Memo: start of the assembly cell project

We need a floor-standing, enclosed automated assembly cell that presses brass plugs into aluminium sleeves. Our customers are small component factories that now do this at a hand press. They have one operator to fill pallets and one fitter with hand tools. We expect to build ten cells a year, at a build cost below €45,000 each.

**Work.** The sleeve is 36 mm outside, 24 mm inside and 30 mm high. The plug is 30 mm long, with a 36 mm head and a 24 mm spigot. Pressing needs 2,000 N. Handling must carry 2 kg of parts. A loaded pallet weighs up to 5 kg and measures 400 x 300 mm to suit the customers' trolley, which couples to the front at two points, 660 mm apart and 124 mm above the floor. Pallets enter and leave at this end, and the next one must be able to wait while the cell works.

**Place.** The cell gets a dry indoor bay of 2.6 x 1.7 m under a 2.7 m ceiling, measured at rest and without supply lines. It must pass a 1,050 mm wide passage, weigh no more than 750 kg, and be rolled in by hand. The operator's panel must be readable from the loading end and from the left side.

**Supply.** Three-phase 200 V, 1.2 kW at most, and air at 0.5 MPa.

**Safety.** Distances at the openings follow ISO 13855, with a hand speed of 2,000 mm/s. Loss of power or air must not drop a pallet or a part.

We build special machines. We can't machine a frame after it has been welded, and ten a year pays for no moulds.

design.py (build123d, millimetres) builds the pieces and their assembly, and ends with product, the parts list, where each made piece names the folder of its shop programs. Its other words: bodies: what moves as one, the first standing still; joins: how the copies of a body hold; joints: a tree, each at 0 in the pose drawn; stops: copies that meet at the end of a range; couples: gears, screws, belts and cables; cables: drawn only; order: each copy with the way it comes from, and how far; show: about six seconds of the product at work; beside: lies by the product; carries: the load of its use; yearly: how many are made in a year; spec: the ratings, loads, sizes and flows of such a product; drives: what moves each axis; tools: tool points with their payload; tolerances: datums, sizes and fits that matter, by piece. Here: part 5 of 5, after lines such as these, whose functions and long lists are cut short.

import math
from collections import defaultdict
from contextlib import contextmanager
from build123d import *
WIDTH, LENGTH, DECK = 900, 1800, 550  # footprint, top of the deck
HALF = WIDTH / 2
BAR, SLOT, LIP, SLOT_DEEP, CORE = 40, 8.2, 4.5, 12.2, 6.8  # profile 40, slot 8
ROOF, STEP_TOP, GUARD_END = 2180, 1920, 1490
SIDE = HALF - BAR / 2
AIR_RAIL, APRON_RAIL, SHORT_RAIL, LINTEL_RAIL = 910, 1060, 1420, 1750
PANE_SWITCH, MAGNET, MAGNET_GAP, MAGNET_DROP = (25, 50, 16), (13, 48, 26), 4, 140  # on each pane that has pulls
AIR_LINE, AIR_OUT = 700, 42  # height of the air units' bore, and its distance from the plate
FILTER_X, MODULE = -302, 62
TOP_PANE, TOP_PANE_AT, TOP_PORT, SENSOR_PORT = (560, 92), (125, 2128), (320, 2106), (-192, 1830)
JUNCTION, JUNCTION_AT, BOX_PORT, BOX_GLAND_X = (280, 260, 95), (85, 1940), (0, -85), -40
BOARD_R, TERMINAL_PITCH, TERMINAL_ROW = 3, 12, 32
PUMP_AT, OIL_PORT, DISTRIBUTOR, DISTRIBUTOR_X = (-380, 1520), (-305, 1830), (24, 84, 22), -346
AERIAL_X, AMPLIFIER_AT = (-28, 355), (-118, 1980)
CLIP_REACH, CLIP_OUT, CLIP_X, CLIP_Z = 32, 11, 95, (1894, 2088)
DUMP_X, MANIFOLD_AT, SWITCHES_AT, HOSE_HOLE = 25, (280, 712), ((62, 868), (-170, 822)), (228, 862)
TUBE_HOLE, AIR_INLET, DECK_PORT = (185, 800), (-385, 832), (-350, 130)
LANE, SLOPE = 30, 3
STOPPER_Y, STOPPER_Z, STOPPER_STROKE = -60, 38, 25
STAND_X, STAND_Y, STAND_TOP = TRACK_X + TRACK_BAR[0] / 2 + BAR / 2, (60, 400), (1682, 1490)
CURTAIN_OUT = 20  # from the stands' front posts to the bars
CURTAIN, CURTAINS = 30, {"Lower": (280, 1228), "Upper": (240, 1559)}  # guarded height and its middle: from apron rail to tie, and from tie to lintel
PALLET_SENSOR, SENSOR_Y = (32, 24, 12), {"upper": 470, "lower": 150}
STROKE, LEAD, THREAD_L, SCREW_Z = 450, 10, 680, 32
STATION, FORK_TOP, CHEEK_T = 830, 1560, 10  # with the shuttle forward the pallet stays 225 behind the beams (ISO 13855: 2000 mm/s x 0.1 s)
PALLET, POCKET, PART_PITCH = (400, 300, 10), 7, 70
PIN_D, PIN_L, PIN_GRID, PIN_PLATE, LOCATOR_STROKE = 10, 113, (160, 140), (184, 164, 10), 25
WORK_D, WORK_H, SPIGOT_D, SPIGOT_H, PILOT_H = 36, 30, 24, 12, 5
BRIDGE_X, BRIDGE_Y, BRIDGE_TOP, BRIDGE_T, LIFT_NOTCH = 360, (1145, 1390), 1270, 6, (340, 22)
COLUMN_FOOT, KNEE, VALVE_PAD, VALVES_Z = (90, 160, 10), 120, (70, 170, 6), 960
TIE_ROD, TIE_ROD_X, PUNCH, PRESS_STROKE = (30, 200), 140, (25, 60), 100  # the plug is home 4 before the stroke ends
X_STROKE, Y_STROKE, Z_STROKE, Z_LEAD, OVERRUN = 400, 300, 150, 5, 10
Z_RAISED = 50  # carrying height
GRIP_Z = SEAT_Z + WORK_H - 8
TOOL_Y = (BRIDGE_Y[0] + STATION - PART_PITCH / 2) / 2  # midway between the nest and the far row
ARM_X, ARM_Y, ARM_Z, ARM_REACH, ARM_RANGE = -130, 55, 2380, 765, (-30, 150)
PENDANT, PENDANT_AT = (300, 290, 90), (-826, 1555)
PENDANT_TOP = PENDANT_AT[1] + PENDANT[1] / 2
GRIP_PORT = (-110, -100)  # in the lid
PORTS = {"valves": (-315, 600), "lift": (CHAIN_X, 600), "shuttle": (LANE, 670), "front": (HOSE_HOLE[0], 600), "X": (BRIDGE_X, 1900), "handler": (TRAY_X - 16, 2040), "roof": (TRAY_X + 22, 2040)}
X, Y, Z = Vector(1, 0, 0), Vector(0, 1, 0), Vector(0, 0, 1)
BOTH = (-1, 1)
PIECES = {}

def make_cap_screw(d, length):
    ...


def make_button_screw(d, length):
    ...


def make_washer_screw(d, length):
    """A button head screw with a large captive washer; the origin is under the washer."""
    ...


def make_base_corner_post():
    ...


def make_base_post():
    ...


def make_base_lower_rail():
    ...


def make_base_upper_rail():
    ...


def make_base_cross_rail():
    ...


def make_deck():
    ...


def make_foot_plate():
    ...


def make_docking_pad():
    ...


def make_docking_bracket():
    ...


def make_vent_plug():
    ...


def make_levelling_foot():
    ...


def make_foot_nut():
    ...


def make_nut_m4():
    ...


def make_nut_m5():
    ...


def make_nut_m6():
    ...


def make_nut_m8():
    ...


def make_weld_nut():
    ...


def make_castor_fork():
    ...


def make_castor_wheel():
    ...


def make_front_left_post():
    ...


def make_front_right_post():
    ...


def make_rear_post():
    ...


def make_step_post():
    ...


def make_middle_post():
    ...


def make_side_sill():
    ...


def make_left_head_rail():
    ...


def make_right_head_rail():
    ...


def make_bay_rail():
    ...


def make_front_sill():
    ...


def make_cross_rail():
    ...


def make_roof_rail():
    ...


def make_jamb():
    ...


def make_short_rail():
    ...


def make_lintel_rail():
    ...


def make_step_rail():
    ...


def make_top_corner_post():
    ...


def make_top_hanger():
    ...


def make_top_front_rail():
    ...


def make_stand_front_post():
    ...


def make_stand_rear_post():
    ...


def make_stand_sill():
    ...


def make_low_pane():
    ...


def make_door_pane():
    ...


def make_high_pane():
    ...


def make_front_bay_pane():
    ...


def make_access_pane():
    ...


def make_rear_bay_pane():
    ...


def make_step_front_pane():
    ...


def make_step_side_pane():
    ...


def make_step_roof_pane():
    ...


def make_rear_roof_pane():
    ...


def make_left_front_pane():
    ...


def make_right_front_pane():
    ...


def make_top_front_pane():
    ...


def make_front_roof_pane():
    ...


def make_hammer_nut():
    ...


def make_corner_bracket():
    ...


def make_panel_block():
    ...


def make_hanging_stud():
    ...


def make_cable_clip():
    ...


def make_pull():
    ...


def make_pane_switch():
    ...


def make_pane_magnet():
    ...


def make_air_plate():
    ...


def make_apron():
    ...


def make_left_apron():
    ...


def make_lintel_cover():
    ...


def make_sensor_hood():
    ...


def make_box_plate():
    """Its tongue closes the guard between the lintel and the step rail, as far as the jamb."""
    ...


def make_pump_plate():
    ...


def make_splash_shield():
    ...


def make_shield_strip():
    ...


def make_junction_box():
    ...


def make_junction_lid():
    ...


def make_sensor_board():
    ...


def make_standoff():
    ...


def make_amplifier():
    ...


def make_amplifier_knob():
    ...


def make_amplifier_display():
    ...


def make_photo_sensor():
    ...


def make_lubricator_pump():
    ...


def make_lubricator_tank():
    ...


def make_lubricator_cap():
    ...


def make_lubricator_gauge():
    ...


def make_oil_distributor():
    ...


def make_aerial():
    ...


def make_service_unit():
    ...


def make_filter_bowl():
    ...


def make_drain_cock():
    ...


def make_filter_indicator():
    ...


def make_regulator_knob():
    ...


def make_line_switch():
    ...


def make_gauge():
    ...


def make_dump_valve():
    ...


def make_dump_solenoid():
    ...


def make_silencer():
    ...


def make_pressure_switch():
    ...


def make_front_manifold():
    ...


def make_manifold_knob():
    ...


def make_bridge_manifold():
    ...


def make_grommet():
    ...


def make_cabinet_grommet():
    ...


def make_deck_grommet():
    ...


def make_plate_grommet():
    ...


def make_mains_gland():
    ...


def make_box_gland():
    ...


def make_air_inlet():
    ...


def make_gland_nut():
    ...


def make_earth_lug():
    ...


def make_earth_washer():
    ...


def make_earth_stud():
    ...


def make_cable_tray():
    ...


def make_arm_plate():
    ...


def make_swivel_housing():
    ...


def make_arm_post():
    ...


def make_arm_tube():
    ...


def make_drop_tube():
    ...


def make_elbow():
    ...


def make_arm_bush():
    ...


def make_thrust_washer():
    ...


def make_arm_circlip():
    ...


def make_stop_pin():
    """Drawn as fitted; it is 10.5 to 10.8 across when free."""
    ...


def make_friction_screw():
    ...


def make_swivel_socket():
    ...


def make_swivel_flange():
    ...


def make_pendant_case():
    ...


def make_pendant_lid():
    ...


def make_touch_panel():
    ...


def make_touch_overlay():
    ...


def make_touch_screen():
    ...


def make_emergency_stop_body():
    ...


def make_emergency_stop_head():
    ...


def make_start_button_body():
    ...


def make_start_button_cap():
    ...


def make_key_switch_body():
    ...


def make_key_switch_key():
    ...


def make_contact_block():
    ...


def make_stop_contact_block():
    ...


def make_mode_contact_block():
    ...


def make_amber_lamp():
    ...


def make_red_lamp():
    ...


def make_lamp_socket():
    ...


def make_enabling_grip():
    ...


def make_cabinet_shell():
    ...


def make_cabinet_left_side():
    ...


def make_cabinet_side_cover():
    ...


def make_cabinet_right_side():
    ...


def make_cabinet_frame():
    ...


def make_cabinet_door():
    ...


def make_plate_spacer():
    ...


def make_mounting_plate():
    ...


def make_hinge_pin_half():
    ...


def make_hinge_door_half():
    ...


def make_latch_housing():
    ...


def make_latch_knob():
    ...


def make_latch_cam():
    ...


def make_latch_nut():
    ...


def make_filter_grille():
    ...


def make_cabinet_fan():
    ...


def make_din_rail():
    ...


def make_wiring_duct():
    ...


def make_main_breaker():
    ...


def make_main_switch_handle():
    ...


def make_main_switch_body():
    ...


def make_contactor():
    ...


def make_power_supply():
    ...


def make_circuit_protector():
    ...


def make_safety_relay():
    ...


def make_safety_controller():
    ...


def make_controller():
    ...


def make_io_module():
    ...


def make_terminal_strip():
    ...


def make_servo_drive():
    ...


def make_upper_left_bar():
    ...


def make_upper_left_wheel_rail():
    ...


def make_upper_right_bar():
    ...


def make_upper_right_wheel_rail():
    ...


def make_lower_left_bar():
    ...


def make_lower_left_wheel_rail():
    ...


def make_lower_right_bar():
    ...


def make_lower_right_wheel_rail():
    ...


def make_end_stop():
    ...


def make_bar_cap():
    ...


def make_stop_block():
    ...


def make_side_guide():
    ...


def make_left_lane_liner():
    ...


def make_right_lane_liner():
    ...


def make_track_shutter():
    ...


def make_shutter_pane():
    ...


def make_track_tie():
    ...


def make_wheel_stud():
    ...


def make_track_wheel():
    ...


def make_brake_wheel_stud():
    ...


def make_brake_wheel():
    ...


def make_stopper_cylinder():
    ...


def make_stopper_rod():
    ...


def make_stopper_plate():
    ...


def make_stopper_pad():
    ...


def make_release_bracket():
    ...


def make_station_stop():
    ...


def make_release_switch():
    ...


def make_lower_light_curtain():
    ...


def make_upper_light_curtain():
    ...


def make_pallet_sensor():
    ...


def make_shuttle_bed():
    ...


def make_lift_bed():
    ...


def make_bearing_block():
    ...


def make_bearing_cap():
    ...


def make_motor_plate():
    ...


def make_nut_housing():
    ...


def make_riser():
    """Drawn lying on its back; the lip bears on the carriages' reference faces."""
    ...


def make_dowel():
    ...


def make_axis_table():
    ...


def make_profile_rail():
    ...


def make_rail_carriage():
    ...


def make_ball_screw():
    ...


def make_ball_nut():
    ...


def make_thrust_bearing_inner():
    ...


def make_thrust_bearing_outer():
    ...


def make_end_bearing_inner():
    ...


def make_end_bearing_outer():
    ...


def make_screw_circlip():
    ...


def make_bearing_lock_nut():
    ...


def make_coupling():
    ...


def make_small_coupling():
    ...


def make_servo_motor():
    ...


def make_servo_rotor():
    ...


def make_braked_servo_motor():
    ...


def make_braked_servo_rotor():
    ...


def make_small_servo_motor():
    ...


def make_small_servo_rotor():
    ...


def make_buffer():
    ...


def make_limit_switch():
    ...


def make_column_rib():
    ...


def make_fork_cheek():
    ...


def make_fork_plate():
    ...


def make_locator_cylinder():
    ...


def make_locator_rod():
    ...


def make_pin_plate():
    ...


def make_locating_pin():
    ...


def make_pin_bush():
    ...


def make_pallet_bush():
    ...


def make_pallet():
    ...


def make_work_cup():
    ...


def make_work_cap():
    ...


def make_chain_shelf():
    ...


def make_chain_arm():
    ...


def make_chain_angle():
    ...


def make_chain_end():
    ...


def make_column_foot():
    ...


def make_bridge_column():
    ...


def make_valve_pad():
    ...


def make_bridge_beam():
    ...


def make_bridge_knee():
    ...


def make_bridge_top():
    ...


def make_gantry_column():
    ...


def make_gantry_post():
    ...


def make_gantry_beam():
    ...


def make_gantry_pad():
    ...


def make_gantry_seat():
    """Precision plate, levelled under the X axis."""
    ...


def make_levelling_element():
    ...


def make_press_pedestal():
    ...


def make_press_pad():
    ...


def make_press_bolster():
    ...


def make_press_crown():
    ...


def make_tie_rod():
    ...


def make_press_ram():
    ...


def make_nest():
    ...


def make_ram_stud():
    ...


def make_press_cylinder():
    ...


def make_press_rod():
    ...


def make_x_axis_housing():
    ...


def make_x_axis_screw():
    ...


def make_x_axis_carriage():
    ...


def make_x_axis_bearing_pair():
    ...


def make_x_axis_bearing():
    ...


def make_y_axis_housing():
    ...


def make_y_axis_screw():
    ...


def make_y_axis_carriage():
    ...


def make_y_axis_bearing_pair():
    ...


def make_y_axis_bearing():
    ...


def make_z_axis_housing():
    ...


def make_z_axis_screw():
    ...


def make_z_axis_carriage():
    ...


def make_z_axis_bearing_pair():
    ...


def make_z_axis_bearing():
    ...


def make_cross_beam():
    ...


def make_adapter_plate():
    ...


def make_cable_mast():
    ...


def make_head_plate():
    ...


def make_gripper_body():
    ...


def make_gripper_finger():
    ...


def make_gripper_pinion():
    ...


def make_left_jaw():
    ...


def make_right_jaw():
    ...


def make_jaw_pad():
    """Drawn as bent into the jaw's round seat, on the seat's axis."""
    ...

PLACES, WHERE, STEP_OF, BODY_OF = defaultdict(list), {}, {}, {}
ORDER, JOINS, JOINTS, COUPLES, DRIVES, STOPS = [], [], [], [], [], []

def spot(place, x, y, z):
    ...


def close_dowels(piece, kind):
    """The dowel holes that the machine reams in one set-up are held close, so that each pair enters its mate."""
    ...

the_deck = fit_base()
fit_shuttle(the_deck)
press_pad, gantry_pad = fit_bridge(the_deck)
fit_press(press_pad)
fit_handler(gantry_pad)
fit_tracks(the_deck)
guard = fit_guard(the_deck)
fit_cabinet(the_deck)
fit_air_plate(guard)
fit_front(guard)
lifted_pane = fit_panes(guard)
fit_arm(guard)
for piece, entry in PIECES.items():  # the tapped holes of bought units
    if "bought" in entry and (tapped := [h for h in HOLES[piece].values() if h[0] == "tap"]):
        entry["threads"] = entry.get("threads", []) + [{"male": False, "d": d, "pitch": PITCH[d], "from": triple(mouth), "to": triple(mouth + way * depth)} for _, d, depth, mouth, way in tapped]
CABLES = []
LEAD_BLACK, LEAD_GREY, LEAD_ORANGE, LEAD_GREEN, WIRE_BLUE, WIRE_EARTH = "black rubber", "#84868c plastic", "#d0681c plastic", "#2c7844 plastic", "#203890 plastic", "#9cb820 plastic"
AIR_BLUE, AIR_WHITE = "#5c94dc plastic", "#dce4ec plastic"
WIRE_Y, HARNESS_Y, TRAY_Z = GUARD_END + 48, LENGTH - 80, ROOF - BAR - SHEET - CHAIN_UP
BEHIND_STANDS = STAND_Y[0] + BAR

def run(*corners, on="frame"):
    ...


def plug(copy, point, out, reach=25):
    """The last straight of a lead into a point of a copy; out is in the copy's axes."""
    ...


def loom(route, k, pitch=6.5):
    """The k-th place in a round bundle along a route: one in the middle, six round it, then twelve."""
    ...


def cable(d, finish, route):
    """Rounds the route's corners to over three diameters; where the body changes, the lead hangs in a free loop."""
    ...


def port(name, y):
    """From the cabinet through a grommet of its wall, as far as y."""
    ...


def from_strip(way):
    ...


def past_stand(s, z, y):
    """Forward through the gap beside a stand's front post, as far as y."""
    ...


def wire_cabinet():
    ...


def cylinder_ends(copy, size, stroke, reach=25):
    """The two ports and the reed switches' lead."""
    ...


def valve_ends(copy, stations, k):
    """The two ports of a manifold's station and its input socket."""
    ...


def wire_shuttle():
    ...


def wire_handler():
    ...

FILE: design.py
def wire_air():
    (x, z), floor = HOSE_HOLE, DECK + 13
    trunk = port("front", 1420) + run((x, 1340, floor), (x, 1260, floor), (x, 100, floor), (x, 100, z), (x, -40, z))
    ends = [plug("Front manifold-1", (25, 106, 15), Y, 35), plug("Dump solenoid-1", (46, 101, AIR_OUT + 8), Y), run((100, -45, 825)) + plug("Line switch-1", (0, 0, 54), Z, 40),
            plug("Pressure switch-1", (0, -25, 24), -Y), run((120, -28, 828)) + plug("Pressure switch-2", (0, -25, 24), -Y)]
    for k, end in enumerate(ends, 1):
        cable(4, LEAD_GREY, from_strip(5 + k) + loom(trunk, k) + end)
    u, v = AIR_INLET
    cable(10, LEAD_BLACK, run((720, -60, 5), (680, -30, 5), (470, 130, 205), (330, 130, 205), (*DECK_PORT, 330), (*DECK_PORT, v - 150), (u, DECK_PORT[1], v), (u, 10, v)))
    cable(10, AIR_WHITE, plug("Air inlet-1", (0, 0, 20), Z, 40)[::-1] + plug("Service unit-1", (-45, 0, AIR_OUT), -X, 40))
    cable(10, AIR_WHITE, plug("Dump valve-1", (56, 0, AIR_OUT), X, 80)[::-1] + plug("Dump valve-1", (50, -70, 48), X, 86))
    cable(8, AIR_WHITE, plug("Dump valve-1", (50, -70, 26), X)[::-1] + plug("Front manifold-1", (-35, -97, 13), -X))
    for n, (source, point) in enumerate((("Dump valve-1", (25, 35, 16)), ("Service unit-1", (2 * MODULE + 8, 22, 24))), 1):  # to the pressure switches
        cable(4, AIR_BLUE, plug(source, point, Y, SWITCHES_AT[n - 1][1] - 23 - AIR_LINE - point[1]))
    inside = trunk[:2:-1] + run((x - 30, 1320, floor), (x - 30, 1460, floor), (-215, 1460, floor), (-215, 1320, floor), (-215, 1320, VALVES_Z - 40))
    cable(8, AIR_BLUE, plug("Dump valve-1", (50, -86, 40), X, 100)[::-1] + run((x, -60, z - 90)) + inside + plug("Bridge manifold-1", (35, -40, 13), X, 80))
    cable(6, LEAD_GREY, from_strip(-3) + port("valves", 1290) + plug("Bridge manifold-1", (35, 40, 13), X, 110))
    socket = lambda n, e: plug(f"Pane switch-{n}", (0, e * PANE_SWITCH[1] / 2, 12), Y * e)
    for n, s in enumerate((-1, -1, 1), 1):
        start, side, (_, y, level) = loom(port("valves" if s < 0 else "front", 1290), 3 + n), s * (HALF - BAR - 10), socket(n, -1)[0][1]
        sill = start[-1][1].Z
        cable(4, LEAD_BLACK, from_strip(-3 - n if s < 0 else 11) + start + run((side, 1290, sill), (side, y, sill), (side, y, level)) + socket(n, -1))
        if n > 1:  # the upper pane's switch lies in series with the lower one's
            cable(4, LEAD_BLACK, socket(n, 1)[::-1] + socket(n + 2, -1))
    (x, z), ledge = TUBE_HOLE, APRON_RAIL + 30
    trunk = run((x, -45, z), (x, BEHIND_STANDS, z), (x, BEHIND_STANDS, ledge - 50))
    for n, s in enumerate((-1, 1, -1), 1):
        ends = cylinder_ends(f"Stopper cylinder-{n}", 16, STOPPER_STROKE, 50)
        for k, (start, end) in enumerate(zip(valve_ends("Front manifold-1", 7, n + 1), ends)):
            level = ledge + 5 * k - 15 * (n == 3)
            gap = past_stand(s, level if n < 3 else ends[0][0][1].Z - 35 + 5 * k, -25)
            way = run((x, BEHIND_STANDS, level), *[(gap[0][1].X, BEHIND_STANDS, level)] * (n == 3))
            cable(4, LEAD_BLACK, start + loom(trunk, 3 * n + k - 3, 4.5) + way + gap + end)


def wire_front():
    (x, z), box = JUNCTION_AT, WHERE["Junction box-1"]
    terminal = lambda k: plug("Sensor board-1", ((k - 3.5) * TERMINAL_PITCH, -TERMINAL_ROW - 4, 5), -Y, 18)[::-1]
    rear, side = run(spot(box, *BOX_PORT, 30), spot(box, *BOX_PORT, -60)), run(spot(box, 95, BOX_PORT[1], 40), spot(box, JUNCTION[0] / 2 + 40, BOX_PORT[1], 40))
    behind, over = BEHIND_STANDS, STAND_TOP[0] + 20
    down = lambda s, level, k: run((LANE + s * (STAND_X + 5 * k), behind, over), (LANE + s * (STAND_X + 5 * k), behind, level))
    out_by = lambda s, level, y: run((past_stand(s, level, y)[0][1].X, behind, over)) + past_stand(s, level, y)

    def pallet_sensor(n, k):
        end = plug(f"Pallet sensor-{n}", (0, -PALLET_SENSOR[1] / 2, PALLET_SENSOR[2] / 2), -Y, 20)
        u, _, level = end[0][1]
        return down(-1, level - 5, k) + run((u, behind, level - 5)) + end

    ends = {0: run((SENSOR_PORT[0], behind, SENSOR_PORT[1])) + plug("Photo sensor-1", (-14, 0, 20), -X, 56),
            1: out_by(-1, PUMP_AT[1] - 15, -26) + plug("Lubricator pump-1", (45, -15, 20), X),
            2: pallet_sensor(2, 0), 4: pallet_sensor(1, 2), 6: out_by(1, APRON_RAIL + 24, -18) + plug("Release switch-1", (0, -15, 14), -Y)}
    for k, end in ends.items():
        cable(4, LEAD_BLACK, terminal(k) + loom(rear, k, 4.5) + end)
    ledge = LINTEL_RAIL + BAR / 2 + 8
    socket = lambda u, level: plug("Amplifier-1", (u, -78, 30), -Y, AMPLIFIER_AT[1] - 78 - level)
    cable(6, LEAD_BLACK, terminal(7) + run(*[spot(box, BOX_GLAND_X, v, 40) for v in (-100, ledge - 4 - z)]) + socket(20, ledge - 4))
    for n, u in enumerate(AERIAL_X):
        edge = SIDE - CLIP_REACH - 3 + 6 * n
        cable(5, LEAD_BLACK, plug(f"Aerial-{n + 1}", (0, -13, CLIP_OUT), -Y, 19)[::-1] + run((edge, -CLIP_OUT, ROOF + CLIP_OUT), (edge, -CLIP_OUT, CLIP_Z[0] - 20), (300, 24, ledge + 6 * n), (0, 24, ledge + 6 * n)) + socket(20 * n - 20, ledge + 6 * n))
    u = PORTS["roof"][0]
    tray = port("roof", 1400) + run((u, 1340, TRAY_Z), (u, 160, TRAY_Z))
    entry = run((TOP_PORT[0], 90, TOP_PORT[1]), (TOP_PORT[0], 10, TOP_PORT[1]), (u + 70, 0, z + BOX_PORT[1])) + side[:1] + run(spot(box, 95, TERMINAL_ROW + 44, 22))
    cable(7, LEAD_BLACK, from_strip(12) + loom(tray, 1, 7.5) + entry + plug("Sensor board-1", (0, TERMINAL_ROW + 4, 6), Y, 40))
    for n, s in enumerate(BOTH, 1):
        feed, out, cascade = (past_stand(s, CURTAINS[level][1] + v, BAR - 10 - CURTAIN_OUT) + run((LANE + s * (STAND_X + CURTAIN / 2), BAR - 24 - CURTAIN_OUT, CURTAINS[level][1] + v)) for level, v in (("Lower", 40), ("Lower", 70), ("Upper", 0)))
        cable(4, LEAD_BLACK, from_strip(12 + n) + loom(tray, 3 + s, 7.5) + run((u + 5 * n, behind, TRAY_Z), (u + 5 * n, behind, over + 30), (feed[0][1].X, behind, over)) + feed)
        cable(4, LEAD_BLACK, out[::-1] + cascade)
    far = ARM_X - ARM_REACH
    arm = tray + run((ARM_X, ARM_Y + 10, TRAY_Z - 25), (ARM_X, ARM_Y, ROOF - 10), (ARM_X, ARM_Y, ROOF + 5))
    arm += run((ARM_X, ARM_Y, ARM_Z - 60), (ARM_X, ARM_Y, ARM_Z), (far, ARM_Y, ARM_Z), (far, ARM_Y, PENDANT_TOP + 200), on="panel arm")
    arm += run((far, ARM_Y, PENDANT_TOP), (far, ARM_Y, PENDANT_TOP - 20), (far, ARM_Y + 22, PENDANT_TOP - 60), on="pendant")
    cable(6, LEAD_GREY, from_strip(-7) + loom(arm, 3) + plug("Touch panel-1", (0, 30, -42), -Z, 28))
    cable(6, LEAD_BLACK, from_strip(-8) + loom(arm, 5) + plug("Stop contact block-2", (0, 0, 44), Z))
    cable(6, LEAD_BLACK, from_strip(-13) + loom(arm, 6) + plug("Mode contact block-1", (0, 8, 44), Z))  # four cores for the key switch, and two that go on to the start button
    cable(3, WIRE_BLUE, plug("Mode contact block-1", (0, -8, 44), Z, 16)[::-1] + plug("Contact block-1", (0, -8, 44), Z, 16))
    for n in range(1, 5):
        cable(3, WIRE_BLUE, plug("Touch panel-1", (8 * n - 78, -40, -42), -Z, 20)[::-1] + plug(f"Lamp socket-{n}", (0, 0, 24), Z, 36))
    edge, (x, z), back = PENDANT_AT[0] - PENDANT[0] / 2 - 5, map(sum, zip(PENDANT_AT, GRIP_PORT)), ARM_Y + PENDANT[2] / 2
    round_case = run((edge, ARM_Y - 30, z), (edge, back + 20, z), (x, back + 20, z), (x, back - 19, z), on="pendant")
    cable(5, LEAD_BLACK, plug("Enabling grip-1", (-12, 0, -100), -X, 28)[::-1] + round_case + (from_strip(-9) + arm)[::-1])


wire_cabinet()
wire_shuttle()
wire_handler()
wire_air()
wire_front()


def copies(piece, shape):
    return [place * shape for place in PLACES[piece]]


if __name__ == "__main__":
    assembly = Compound(children=[
        *copies("Base lower rail", make_base_lower_rail()),  # Base lower rail
        *copies("Base post", make_base_post()),  # Base post
        *copies("Base upper rail", make_base_upper_rail()),  # Base upper rail
        *copies("Base corner post", make_base_corner_post()),  # Base corner post
        *copies("Base cross rail", make_base_cross_rail()),  # Base cross rail
        *copies("Docking pad", make_docking_pad()),  # Docking pad
        *copies("Foot plate", make_foot_plate()),  # Foot plate
        *copies("Deck", make_deck()),  # Deck
        *copies("Deck grommet", make_deck_grommet()),  # Deck grommet
        *copies("Castor fork", make_castor_fork()),  # Castor fork
        *copies("Castor wheel", make_castor_wheel()),  # Castor wheel
        *copies("Levelling foot", make_levelling_foot()),  # Levelling foot
        *copies("Foot nut", make_foot_nut()),  # Foot nut
        *copies("Docking bracket", make_docking_bracket()),  # Docking bracket
        *copies("Vent plug", make_vent_plug()),  # Vent plug
        *copies("Shuttle bed", make_shuttle_bed()),  # Shuttle bed
        *copies("Dowel", make_dowel()),  # Dowel
        *copies("Profile rail", make_profile_rail()),  # Profile rail
        *copies("Rail carriage", make_rail_carriage()),  # Rail carriage
        *copies("Bearing block", make_bearing_block()),  # Bearing block
        *copies("Thrust bearing outer", make_thrust_bearing_outer()),  # Thrust bearing outer
        *copies("Thrust bearing inner", make_thrust_bearing_inner()),  # Thrust bearing inner
        *copies("Bearing cap", make_bearing_cap()),  # Bearing cap
        *copies("Ball screw", make_ball_screw()),  # Ball screw
        *copies("Ball nut", make_ball_nut()),  # Ball nut
        *copies("Bearing lock nut", make_bearing_lock_nut()),  # Bearing lock nut
        *copies("Nut housing", make_nut_housing()),  # Nut housing
        *copies("End bearing outer", make_end_bearing_outer()),  # End bearing outer
        *copies("End bearing inner", make_end_bearing_inner()),  # End bearing inner
        *copies("Screw circlip", make_screw_circlip()),  # Screw circlip
        *copies("Buffer", make_buffer()),  # Buffer
        *copies("Motor plate", make_motor_plate()),  # Motor plate
        *copies("Coupling", make_coupling()),  # Coupling
        *copies("Servo motor", make_servo_motor()),  # Servo motor
        *copies("Servo rotor", make_servo_rotor()),  # Servo rotor
        *copies("Limit switch", make_limit_switch()),  # Limit switch
        *copies("Riser", make_riser()),  # Riser
        *copies("Axis table", make_axis_table()),  # Axis table
        *copies("Lift bed", make_lift_bed()),  # Lift bed
        *copies("Braked servo motor", make_braked_servo_motor()),  # Braked servo motor
        *copies("Braked servo rotor", make_braked_servo_rotor()),  # Braked servo rotor
        *copies("Column rib", make_column_rib()),  # Column rib
        *copies("Chain arm", make_chain_arm()),  # Chain arm
        *copies("Chain end", make_chain_end()),  # Chain end
        *copies("Chain angle", make_chain_angle()),  # Chain angle
        *copies("Fork cheek", make_fork_cheek()),  # Fork cheek
        *copies("Fork plate", make_fork_plate()),  # Fork plate
        *copies("Pin bush", make_pin_bush()),  # Pin bush
        *copies("Locator cylinder", make_locator_cylinder()),  # Locator cylinder
        *copies("Locator rod", make_locator_rod()),  # Locator rod
        *copies("Locating pin", make_locating_pin()),  # Locating pin
        *copies("Pin plate", make_pin_plate()),  # Pin plate
        *copies("Pallet", make_pallet()),  # Pallet
        *copies("Pallet bush", make_pallet_bush()),  # Pallet bush
        *copies("Work cup", make_work_cup()),  # Work cup
        *copies("Work cap", make_work_cap()),  # Work cap
        *copies("Chain shelf", make_chain_shelf()),  # Chain shelf
        *copies("Nut m4", make_nut_m4()),  # Nut m4
        *copies("Bridge top", make_bridge_top()),  # Bridge top
        *copies("Bridge beam", make_bridge_beam()),  # Bridge beam
        *copies("Bridge column", make_bridge_column()),  # Bridge column
        *copies("Bridge knee", make_bridge_knee()),  # Bridge knee
        *copies("Valve pad", make_valve_pad()),  # Valve pad
        *copies("Gantry post", make_gantry_post()),  # Gantry post
        *copies("Press pedestal", make_press_pedestal()),  # Press pedestal
        *copies("Press pad", make_press_pad()),  # Press pad
        *copies("Gantry beam", make_gantry_beam()),  # Gantry beam
        *copies("Gantry column", make_gantry_column()),  # Gantry column
        *copies("Gantry pad", make_gantry_pad()),  # Gantry pad
        *copies("Column foot", make_column_foot()),  # Column foot
        *copies("Bridge manifold", make_bridge_manifold()),  # Bridge manifold
        *copies("Press bolster", make_press_bolster()),  # Press bolster
        *copies("Nest", make_nest()),  # Nest
        *copies("Tie rod", make_tie_rod()),  # Tie rod
        *copies("Press crown", make_press_crown()),  # Press crown
        *copies("Press cylinder", make_press_cylinder()),  # Press cylinder
        *copies("Press rod", make_press_rod()),  # Press rod
        *copies("Ram stud", make_ram_stud()),  # Ram stud
        *copies("Press ram", make_press_ram()),  # Press ram
        *copies("Levelling element", make_levelling_element()),  # Levelling element
        *copies("Gantry seat", make_gantry_seat()),  # Gantry seat
        *copies("X axis housing", make_x_axis_housing()),  # X axis housing
        *copies("X axis screw", make_x_axis_screw()),  # X axis screw
        *copies("X axis carriage", make_x_axis_carriage()),  # X axis carriage
        *copies("X axis bearing pair", make_x_axis_bearing_pair()),  # X axis bearing pair
        *copies("X axis bearing", make_x_axis_bearing()),  # X axis bearing
        *copies("Cross beam", make_cross_beam()),  # Cross beam
        *copies("Y axis housing", make_y_axis_housing()),  # Y axis housing
        *copies("Y axis screw", make_y_axis_screw()),  # Y axis screw
        *copies("Y axis carriage", make_y_axis_carriage()),  # Y axis carriage
        *copies("Y axis bearing pair", make_y_axis_bearing_pair()),  # Y axis bearing pair
        *copies("Y axis bearing", make_y_axis_bearing()),  # Y axis bearing
        *copies("Adapter plate", make_adapter_plate()),  # Adapter plate
        *copies("Cable mast", make_cable_mast()),  # Cable mast
        *copies("Z axis housing", make_z_axis_housing()),  # Z axis housing
        *copies("Z axis screw", make_z_axis_screw()),  # Z axis screw
        *copies("Z axis carriage", make_z_axis_carriage()),  # Z axis carriage
        *copies("Z axis bearing pair", make_z_axis_bearing_pair()),  # Z axis bearing pair
        *copies("Z axis bearing", make_z_axis_bearing()),  # Z axis bearing
        *copies("Small coupling", make_small_coupling()),  # Small coupling
        *copies("Small servo motor", make_small_servo_motor()),  # Small servo motor
        *copies("Small servo rotor", make_small_servo_rotor()),  # Small servo rotor
        *copies("Head plate", make_head_plate()),  # Head plate
        *copies("Gripper body", make_gripper_body()),  # Gripper body
        *copies("Gripper finger", make_gripper_finger()),  # Gripper finger
        *copies("Gripper pinion", make_gripper_pinion()),  # Gripper pinion
        *copies("Left jaw", make_left_jaw()),  # Left jaw
        *copies("Right jaw", make_right_jaw()),  # Right jaw
        *copies("Jaw pad", make_jaw_pad()),  # Jaw pad
        *copies("Stand sill", make_stand_sill()),  # Stand sill
        *copies("Stand front post", make_stand_front_post()),  # Stand front post
        *copies("Stand rear post", make_stand_rear_post()),  # Stand rear post
        *copies("Corner bracket", make_corner_bracket()),  # Corner bracket
        *copies("Hammer nut", make_hammer_nut()),  # Hammer nut
        *copies("Lower left bar", make_lower_left_bar()),  # Lower left bar
        *copies("End stop", make_end_stop()),  # End stop
        *copies("Bar cap", make_bar_cap()),  # Bar cap
        *copies("Stop block", make_stop_block()),  # Stop block
        *copies("Pallet sensor", make_pallet_sensor()),  # Pallet sensor
        *copies("Lower left wheel rail", make_lower_left_wheel_rail()),  # Lower left wheel rail
        *copies("Wheel stud", make_wheel_stud()),  # Wheel stud
        *copies("Track wheel", make_track_wheel()),  # Track wheel
        *copies("Brake wheel stud", make_brake_wheel_stud()),  # Brake wheel stud
        *copies("Brake wheel", make_brake_wheel()),  # Brake wheel
        *copies("Side guide", make_side_guide()),  # Side guide
        *copies("Stopper plate", make_stopper_plate()),  # Stopper plate
        *copies("Stopper cylinder", make_stopper_cylinder()),  # Stopper cylinder
        *copies("Stopper rod", make_stopper_rod()),  # Stopper rod
        *copies("Stopper pad", make_stopper_pad()),  # Stopper pad
        *copies("Lower right bar", make_lower_right_bar()),  # Lower right bar
        *copies("Lower right wheel rail", make_lower_right_wheel_rail()),  # Lower right wheel rail
        *copies("Upper left bar", make_upper_left_bar()),  # Upper left bar
        *copies("Upper left wheel rail", make_upper_left_wheel_rail()),  # Upper left wheel rail
        *copies("Left lane liner", make_left_lane_liner()),  # Left lane liner
        *copies("Upper right bar", make_upper_right_bar()),  # Upper right bar
        *copies("Upper right wheel rail", make_upper_right_wheel_rail()),  # Upper right wheel rail
        *copies("Right lane liner", make_right_lane_liner()),  # Right lane liner
        *copies("Track shutter", make_track_shutter()),  # Track shutter
        *copies("Release bracket", make_release_bracket()),  # Release bracket
        *copies("Station stop", make_station_stop()),  # Station stop
        *copies("Track tie", make_track_tie()),  # Track tie
        *copies("Shutter pane", make_shutter_pane()),  # Shutter pane
        *copies("Nut m6", make_nut_m6()),  # Nut m6
        *copies("Lower light curtain", make_lower_light_curtain()),  # Lower light curtain
        *copies("Upper light curtain", make_upper_light_curtain()),  # Upper light curtain
        *copies("Sensor hood", make_sensor_hood()),  # Sensor hood
        *copies("Side sill", make_side_sill()),  # Side sill
        *copies("Step post", make_step_post()),  # Step post
        *copies("Middle post", make_middle_post()),  # Middle post
        *copies("Left head rail", make_left_head_rail()),  # Left head rail
        *copies("Bay rail", make_bay_rail()),  # Bay rail
        *copies("Front left post", make_front_left_post()),  # Front left post
        *copies("Rear post", make_rear_post()),  # Rear post
        *copies("Right head rail", make_right_head_rail()),  # Right head rail
        *copies("Front right post", make_front_right_post()),  # Front right post
        *copies("Front sill", make_front_sill()),  # Front sill
        *copies("Cross rail", make_cross_rail()),  # Cross rail
        *copies("Jamb", make_jamb()),  # Jamb
        *copies("Short rail", make_short_rail()),  # Short rail
        *copies("Lintel rail", make_lintel_rail()),  # Lintel rail
        *copies("Step rail", make_step_rail()),  # Step rail
        *copies("Top corner post", make_top_corner_post()),  # Top corner post
        *copies("Roof rail", make_roof_rail()),  # Roof rail
        *copies("Top hanger", make_top_hanger()),  # Top hanger
        *copies("Top front rail", make_top_front_rail()),  # Top front rail
        *copies("Cable tray", make_cable_tray()),  # Cable tray
        *copies("Cabinet shell", make_cabinet_shell()),  # Cabinet shell
        *copies("Plate spacer", make_plate_spacer()),  # Plate spacer
        *copies("Cabinet left side", make_cabinet_left_side()),  # Cabinet left side
        *copies("Cabinet right side", make_cabinet_right_side()),  # Cabinet right side
        *copies("Cabinet frame", make_cabinet_frame()),  # Cabinet frame
        *copies("Hinge pin half", make_hinge_pin_half()),  # Hinge pin half
        *copies("Earth washer", make_earth_washer()),  # Earth washer
        *copies("Earth lug", make_earth_lug()),  # Earth lug
        *copies("Cabinet grommet", make_cabinet_grommet()),  # Cabinet grommet
        *copies("Mains gland", make_mains_gland()),  # Mains gland
        *copies("Gland nut", make_gland_nut()),  # Gland nut
        *copies("Main switch body", make_main_switch_body()),  # Main switch body
        *copies("Main switch handle", make_main_switch_handle()),  # Main switch handle
        *copies("Emergency stop body", make_emergency_stop_body()),  # Emergency stop body
        *copies("Emergency stop head", make_emergency_stop_head()),  # Emergency stop head
        *copies("Stop contact block", make_stop_contact_block()),  # Stop contact block
        *copies("Cabinet side cover", make_cabinet_side_cover()),  # Cabinet side cover
        *copies("Cable clip", make_cable_clip()),  # Cable clip
        *copies("Mounting plate", make_mounting_plate()),  # Mounting plate
        *copies("Wiring duct", make_wiring_duct()),  # Wiring duct
        *copies("Din rail", make_din_rail()),  # Din rail

        *copies("Controller", make_controller()),  # Controller
        *copies("Io module", make_io_module()),  # Io module
        *copies("Safety relay", make_safety_relay()),  # Safety relay
        *copies("Safety controller", make_safety_controller()),  # Safety controller
        *copies("Power supply", make_power_supply()),  # Power supply
        *copies("Circuit protector", make_circuit_protector()),  # Circuit protector
        *copies("Contactor", make_contactor()),  # Contactor
        *copies("Main breaker", make_main_breaker()),  # Main breaker
        *copies("Terminal strip", make_terminal_strip()),  # Terminal strip
        *copies("Servo drive", make_servo_drive()),  # Servo drive
        *copies("Cabinet door", make_cabinet_door()),  # Cabinet door
        *copies("Hinge door half", make_hinge_door_half()),  # Hinge door half
        *copies("Earth stud", make_earth_stud()),  # Earth stud
        *copies("Latch housing", make_latch_housing()),  # Latch housing
        *copies("Latch knob", make_latch_knob()),  # Latch knob
        *copies("Latch nut", make_latch_nut()),  # Latch nut
        *copies("Latch cam", make_latch_cam()),  # Latch cam
        *copies("Cabinet fan", make_cabinet_fan()),  # Cabinet fan
        *copies("Filter grille", make_filter_grille()),  # Filter grille
        *copies("Panel block", make_panel_block()),  # Panel block
        *copies("Air plate", make_air_plate()),  # Air plate
        *copies("Service unit", make_service_unit()),  # Service unit
        *copies("Filter bowl", make_filter_bowl()),  # Filter bowl
        *copies("Drain cock", make_drain_cock()),  # Drain cock
        *copies("Filter indicator", make_filter_indicator()),  # Filter indicator
        *copies("Regulator knob", make_regulator_knob()),  # Regulator knob
        *copies("Gauge", make_gauge()),  # Gauge
        *copies("Line switch", make_line_switch()),  # Line switch
        *copies("Nut m5", make_nut_m5()),  # Nut m5
        *copies("Dump valve", make_dump_valve()),  # Dump valve
        *copies("Dump solenoid", make_dump_solenoid()),  # Dump solenoid
        *copies("Silencer", make_silencer()),  # Silencer
        *copies("Pressure switch", make_pressure_switch()),  # Pressure switch
        *copies("Front manifold", make_front_manifold()),  # Front manifold
        *copies("Manifold knob", make_manifold_knob()),  # Manifold knob
        *copies("Grommet", make_grommet()),  # Grommet
        *copies("Air inlet", make_air_inlet()),  # Air inlet
        *copies("Apron", make_apron()),  # Apron
        *copies("Left apron", make_left_apron()),  # Left apron
        *copies("Release switch", make_release_switch()),  # Release switch
        *copies("Box plate", make_box_plate()),  # Box plate
        *copies("Plate grommet", make_plate_grommet()),  # Plate grommet
        *copies("Top front pane", make_top_front_pane()),  # Top front pane
        *copies("Junction box", make_junction_box()),  # Junction box
        *copies("Box gland", make_box_gland()),  # Box gland
        *copies("Standoff", make_standoff()),  # Standoff
        *copies("Sensor board", make_sensor_board()),  # Sensor board
        *copies("Junction lid", make_junction_lid()),  # Junction lid
        *copies("Weld nut", make_weld_nut()),  # Weld nut
        *copies("Amplifier", make_amplifier()),  # Amplifier
        *copies("Amplifier knob", make_amplifier_knob()),  # Amplifier knob
        *copies("Amplifier display", make_amplifier_display()),  # Amplifier display
        *copies("Lintel cover", make_lintel_cover()),  # Lintel cover
        *copies("Photo sensor", make_photo_sensor()),  # Photo sensor
        *copies("Pump plate", make_pump_plate()),  # Pump plate
        *copies("Shield strip", make_shield_strip()),  # Shield strip
        *copies("Splash shield", make_splash_shield()),  # Splash shield
        *copies("Lubricator pump", make_lubricator_pump()),  # Lubricator pump
        *copies("Lubricator tank", make_lubricator_tank()),  # Lubricator tank
        *copies("Lubricator cap", make_lubricator_cap()),  # Lubricator cap
        *copies("Lubricator gauge", make_lubricator_gauge()),  # Lubricator gauge
        *copies("Oil distributor", make_oil_distributor()),  # Oil distributor
        *copies("Left front pane", make_left_front_pane()),  # Left front pane
        *copies("Right front pane", make_right_front_pane()),  # Right front pane
        *copies("Aerial", make_aerial()),  # Aerial
        *copies("Low pane", make_low_pane()),  # Low pane
        *copies("Pane switch", make_pane_switch()),  # Pane switch
        *copies("Hanging stud", make_hanging_stud()),  # Hanging stud
        *copies("Door pane", make_door_pane()),  # Door pane
        *copies("Pull", make_pull()),  # Pull
        *copies("Pane magnet", make_pane_magnet()),  # Pane magnet
        *copies("High pane", make_high_pane()),  # High pane
        *copies("Front bay pane", make_front_bay_pane()),  # Front bay pane
        *copies("Rear bay pane", make_rear_bay_pane()),  # Rear bay pane
        *copies("Access pane", make_access_pane()),  # Access pane
        *copies("Step roof pane", make_step_roof_pane()),  # Step roof pane
        *copies("Step front pane", make_step_front_pane()),  # Step front pane
        *copies("Step side pane", make_step_side_pane()),  # Step side pane
        *copies("Front roof pane", make_front_roof_pane()),  # Front roof pane
        *copies("Rear roof pane", make_rear_roof_pane()),  # Rear roof pane
        *copies("Arm plate", make_arm_plate()),  # Arm plate
        *copies("Swivel housing", make_swivel_housing()),  # Swivel housing
        *copies("Arm bush", make_arm_bush()),  # Arm bush
        *copies("Thrust washer", make_thrust_washer()),  # Thrust washer
        *copies("Arm post", make_arm_post()),  # Arm post
        *copies("Elbow", make_elbow()),  # Elbow
        *copies("Arm tube", make_arm_tube()),  # Arm tube
        *copies("Drop tube", make_drop_tube()),  # Drop tube
        *copies("Stop pin", make_stop_pin()),  # Stop pin
        *copies("Arm circlip", make_arm_circlip()),  # Arm circlip
        *copies("Friction screw", make_friction_screw()),  # Friction screw
        *copies("Nut m8", make_nut_m8()),  # Nut m8
        *copies("Swivel socket", make_swivel_socket()),  # Swivel socket
        *copies("Swivel flange", make_swivel_flange()),  # Swivel flange
        *copies("Pendant case", make_pendant_case()),  # Pendant case
        *copies("Touch panel", make_touch_panel()),  # Touch panel
        *copies("Touch overlay", make_touch_overlay()),  # Touch overlay
        *copies("Touch screen", make_touch_screen()),  # Touch screen
        *copies("Key switch body", make_key_switch_body()),  # Key switch body
        *copies("Key switch key", make_key_switch_key()),  # Key switch key
        *copies("Mode contact block", make_mode_contact_block()),  # Mode contact block
        *copies("Start button body", make_start_button_body()),  # Start button body
        *copies("Start button cap", make_start_button_cap()),  # Start button cap
        *copies("Contact block", make_contact_block()),  # Contact block
        *copies("Amber lamp", make_amber_lamp()),  # Amber lamp
        *copies("Lamp socket", make_lamp_socket()),  # Lamp socket
        *copies("Red lamp", make_red_lamp()),  # Red lamp
        *copies("Enabling grip", make_enabling_grip()),  # Enabling grip
        *copies("Pendant lid", make_pendant_lid()),  # Pendant lid
        *copies("Button screw M4x8", make_button_screw(4, 8)),  # Button screw M4x8
        *copies("Button screw M4x12", make_button_screw(4, 12)),  # Button screw M4x12
        *copies("Button screw M6x12", make_button_screw(6, 12)),  # Button screw M6x12
        *copies("Button screw M6x16", make_button_screw(6, 16)),  # Button screw M6x16
        *copies("Cap screw M3x6", make_cap_screw(3, 6)),  # Cap screw M3x6
        *copies("Cap screw M3x8", make_cap_screw(3, 8)),  # Cap screw M3x8
        *copies("Cap screw M4x8", make_cap_screw(4, 8)),  # Cap screw M4x8
        *copies("Cap screw M4x10", make_cap_screw(4, 10)),  # Cap screw M4x10
        *copies("Cap screw M4x12", make_cap_screw(4, 12)),  # Cap screw M4x12
        *copies("Cap screw M4x16", make_cap_screw(4, 16)),  # Cap screw M4x16
        *copies("Cap screw M4x20", make_cap_screw(4, 20)),  # Cap screw M4x20
        *copies("Cap screw M4x45", make_cap_screw(4, 45)),  # Cap screw M4x45
        *copies("Cap screw M5x8", make_cap_screw(5, 8)),  # Cap screw M5x8
        *copies("Cap screw M5x12", make_cap_screw(5, 12)),  # Cap screw M5x12
        *copies("Cap screw M5x16", make_cap_screw(5, 16)),  # Cap screw M5x16
        *copies("Cap screw M5x20", make_cap_screw(5, 20)),  # Cap screw M5x20
        *copies("Cap screw M6x10", make_cap_screw(6, 10)),  # Cap screw M6x10
        *copies("Cap screw M6x12", make_cap_screw(6, 12)),  # Cap screw M6x12
        *copies("Cap screw M6x14", make_cap_screw(6, 14)),  # Cap screw M6x14
        *copies("Cap screw M6x16", make_cap_screw(6, 16)),  # Cap screw M6x16
        *copies("Cap screw M6x20", make_cap_screw(6, 20)),  # Cap screw M6x20
        *copies("Cap screw M6x30", make_cap_screw(6, 30)),  # Cap screw M6x30
        *copies("Cap screw M6x35", make_cap_screw(6, 35)),  # Cap screw M6x35
        *copies("Cap screw M8x16", make_cap_screw(8, 16)),  # Cap screw M8x16
        *copies("Cap screw M8x20", make_cap_screw(8, 20)),  # Cap screw M8x20
        *copies("Cap screw M8x45", make_cap_screw(8, 45)),  # Cap screw M8x45
        *copies("Cap screw M8x55", make_cap_screw(8, 55)),  # Cap screw M8x55
        *copies("Cap screw M8x70", make_cap_screw(8, 70)),  # Cap screw M8x70
        *copies("Cap screw M10x20", make_cap_screw(10, 20)),  # Cap screw M10x20
        *copies("Cap screw M10x40", make_cap_screw(10, 40)),  # Cap screw M10x40
        *copies("Washer screw M4x12", make_washer_screw(4, 12)),  # Washer screw M4x12
        *copies("Washer screw M4x20", make_washer_screw(4, 20)),  # Washer screw M4x20
        *copies("Washer screw M6x16", make_washer_screw(6, 16)),  # Washer screw M6x16
    ])


def move(seconds, **joints):
    return {"move": {name.replace("_", " "): value for name, value in joints.items()}, "seconds": seconds}


def rolling(level, turn):
    return {j["name"]: turn for j in JOINTS if j["name"].startswith(level) and "wheel" in j["name"]}


FRONT_ROW, REAR_ROW, NEST_ROW = (y - TOOL_Y for y in (STATION - PART_PITCH / 2, STATION + PART_PITCH / 2, BRIDGE_Y[0]))

product = {
    "name": "Automated assembly cell",
    "yearly": 10,
    "pieces": PIECES,
    "bodies": {body: [copy for copy, on in BODY_OF.items() if on == body] for body in dict.fromkeys(BODY_OF.values())},
    "joins": JOINS,
    "joints": JOINTS,  # each axis has its whole stroke; the controller keeps fork, tracks, handler and press out of each other's way
    "stops": STOPS,
    "couples": COUPLES,
    "drives": DRIVES,
    "tools": [
        {"on": "Left jaw-1", "at": [LANE - PART_PITCH / 2, TOOL_Y, GRIP_Z + Z_RAISED], "payload_kg": 2},
        {"on": "Fork plate-1", "at": [LANE, STATION, FORK_TOP], "payload_kg": 5},
    ],
    # Rails
    #   200 V, 3 phases, 15 A: mains lead 4 x 2.5 mm2, gland, main switch in the cabinet's side, earth-leakage breaker; its earth core goes on to the terminal strips, the mounting plate, the door and the deck.
    #   Earth, 2.5 mm2: one wire each from the terminal strips to the power supply and the five drives, and from each drive to its motor in the orange lead.
    #   200 V drives, 7 A: from the breaker through both contactors in series to the five servo drives (2.5 mm2).
    #   24 V, 10 A (7.7 A used): power supply behind the breaker, ahead of the contactors. The electronic fuse's four channels feed controller and I/O modules (1.2 A);
    #     safety controller, safety relay and contactor coils (0.7 A); the five drives' logic and the two brakes (2.6 A); and the field by way of the terminal strips (3.2 A).
    #   Air, 0.5 MPa: inlet union, service unit, dump valve, then the front and the bridge manifold; spare stations are plugged. Tubes: 8 to the manifolds, 6 to the press, 4 to the rest.
    #   Oil: from the lubricator to the metering block, then through the energy chains to the ball nuts of shuttle and lift.
    #   Energy chains, 30 mm, between their end brackets: shuttle 600 long, lift 500, handler X 650, handler Y 420.
    # Motors (1.5 A, 5 A peak): an orange lead 0.75 mm2 with the earth core and the brake pair, and a green encoder lead each; the drives hang on the controller's bus.
    #   Lift with brake: drive 1, shuttle chain. Shuttle: drive 2. Handler Z with brake: drive 3, tray, X and Y chains. Y: drive 4, tray and X chain. X: drive 5.
    # Inputs and outputs, by way of the terminal strips (138 cores on 144 ways)
    #   I/O module 1: ten limit switches, beside their motors' leads, and three pressure switches (13 of 16 inputs).
    #   I/O module 2: seven valves and 14 reed switches; each cylinder's reed lead is plugged into its manifold, and each manifold has one multipole lead.
    #   I/O module 3, two pallet sensors, release switch, lubricator and amplifier, by the sensor board and its 10-core lead along the tray. Both aerials: amplifier.
    #   Touch panel with its four lamps: 24 V and Ethernet in the grey lead through the arm. Two door fans: 24 V rail, in a loop at the hinge.
    # Stop: the safety controller reads, on two channels each, three emergency stops (pendant, loading place, cabinet), three strings of pane switches, the light curtains,
    #   the enabling grip and the key switch; also the start button as reset, and the contactors' mirror contacts. The controller reads its state over the bus.
    #   Key at automatic: panes and curtains count, the grip doesn't. Key at set-up: the air is off, and the drives run at 30 mm/s at most while the grip is held half pressed.
    #   Every stop brakes all five drives and takes their torque off through their own two-channel leads, within 0.07 s; the brakes of lift and handler Z then close.
    #   The safety relay then drops both contactors and the dump valve until the reset. The grippers' springs keep the work, and the locator's end lock keeps the pallet.
    #   Only the beams that a track shades are blanked, and its shutter fills that band. Work that passes over a shutter just holds the drives stopped until the beams are clear.
    "cables": CABLES,
    "order": ORDER,
    "beside": lifted_pane,  # the lower left access pane, off for service and leaning on the guard; the cell runs only with it screwed on
    "tolerances": {
        "Axis table": close_dowels("Axis table", "ream"),
        "Riser": close_dowels("Riser", "ream"),
        "Nut housing": close_dowels("Nut housing", "dowel"),
        # On the bench, bearing blocks and motor plate are set true to the rails and reamed from the bed's underside; ribs and cheeks once the lift stands square.
        "together": [[block, bed] for block in ("Bearing block", "Motor plate") for bed in ("Shuttle bed", "Lift bed")] + [["Column rib", "Axis table"], ["Column rib", "Lift bed"], ["Fork cheek", "Axis table"]],
    },
    "carries": [{"on": ["Pallet-1"], "newtons": 50}],
    # In work the fork lifts the pallet off the upper track; the grippers take a sleeve and the plug beside it together, the rear row first, and bring them back pressed.
    "show": [
        move(0.6, door_latch=90, handler_X=REAR_ROW, handler_Y=-PART_PITCH, upper_left_stopper=STOPPER_STROKE, panel_arm=25, pendant=-20, **rolling("upper", 300)),
        move(0.3, handler_Z=-Z_RAISED),
        move(0.2, cup_gripper=4.9, cap_gripper=4.9),
        move(0.3, handler_Z=0),
        move(0.8, handler_X=NEST_ROW, handler_Y=-PART_PITCH / 2),
        move(0.3, handler_Z=-Z_RAISED),
        move(0.2, cup_gripper=0),
        move(0.3, handler_Z=0),
        move(0.2, handler_Y=PART_PITCH / 2),
        move(0.2, handler_Z=WORK_H - PILOT_H - Z_RAISED),
        move(0.2, cap_gripper=0),
        move(0.5, handler_X=0, handler_Z=0),
        move(1.0, press=PRESS_STROKE, handler_X=FRONT_ROW, handler_Y=Y_STROKE / 2, handler_Z=Z_STROKE - Z_RAISED),
        move(1.2, press=0, lift=-295, handler_X=0, handler_Y=0, handler_Z=0),
        move(1.2, shuttle=-STROKE, lower_left_stopper=STOPPER_STROKE, lower_right_stopper=STOPPER_STROKE),
        move(0.3, locator=LOCATOR_STROKE),
        move(0.4, lift=-330, **rolling("lower", 200)),
        move(0.3, lift=-295, locator=0, lower_left_stopper=0, lower_right_stopper=0, upper_left_stopper=0),
        move(1.2, shuttle=0, panel_arm=0, pendant=0),
        move(1.2, lift=0),
    ],
    "spec": {"grams": 590000, "volts": 200, "watts": 1200, "loads": [{"on": "Nest-1", "newtons": 2000, "way": [0, 0, -1]}]},
}
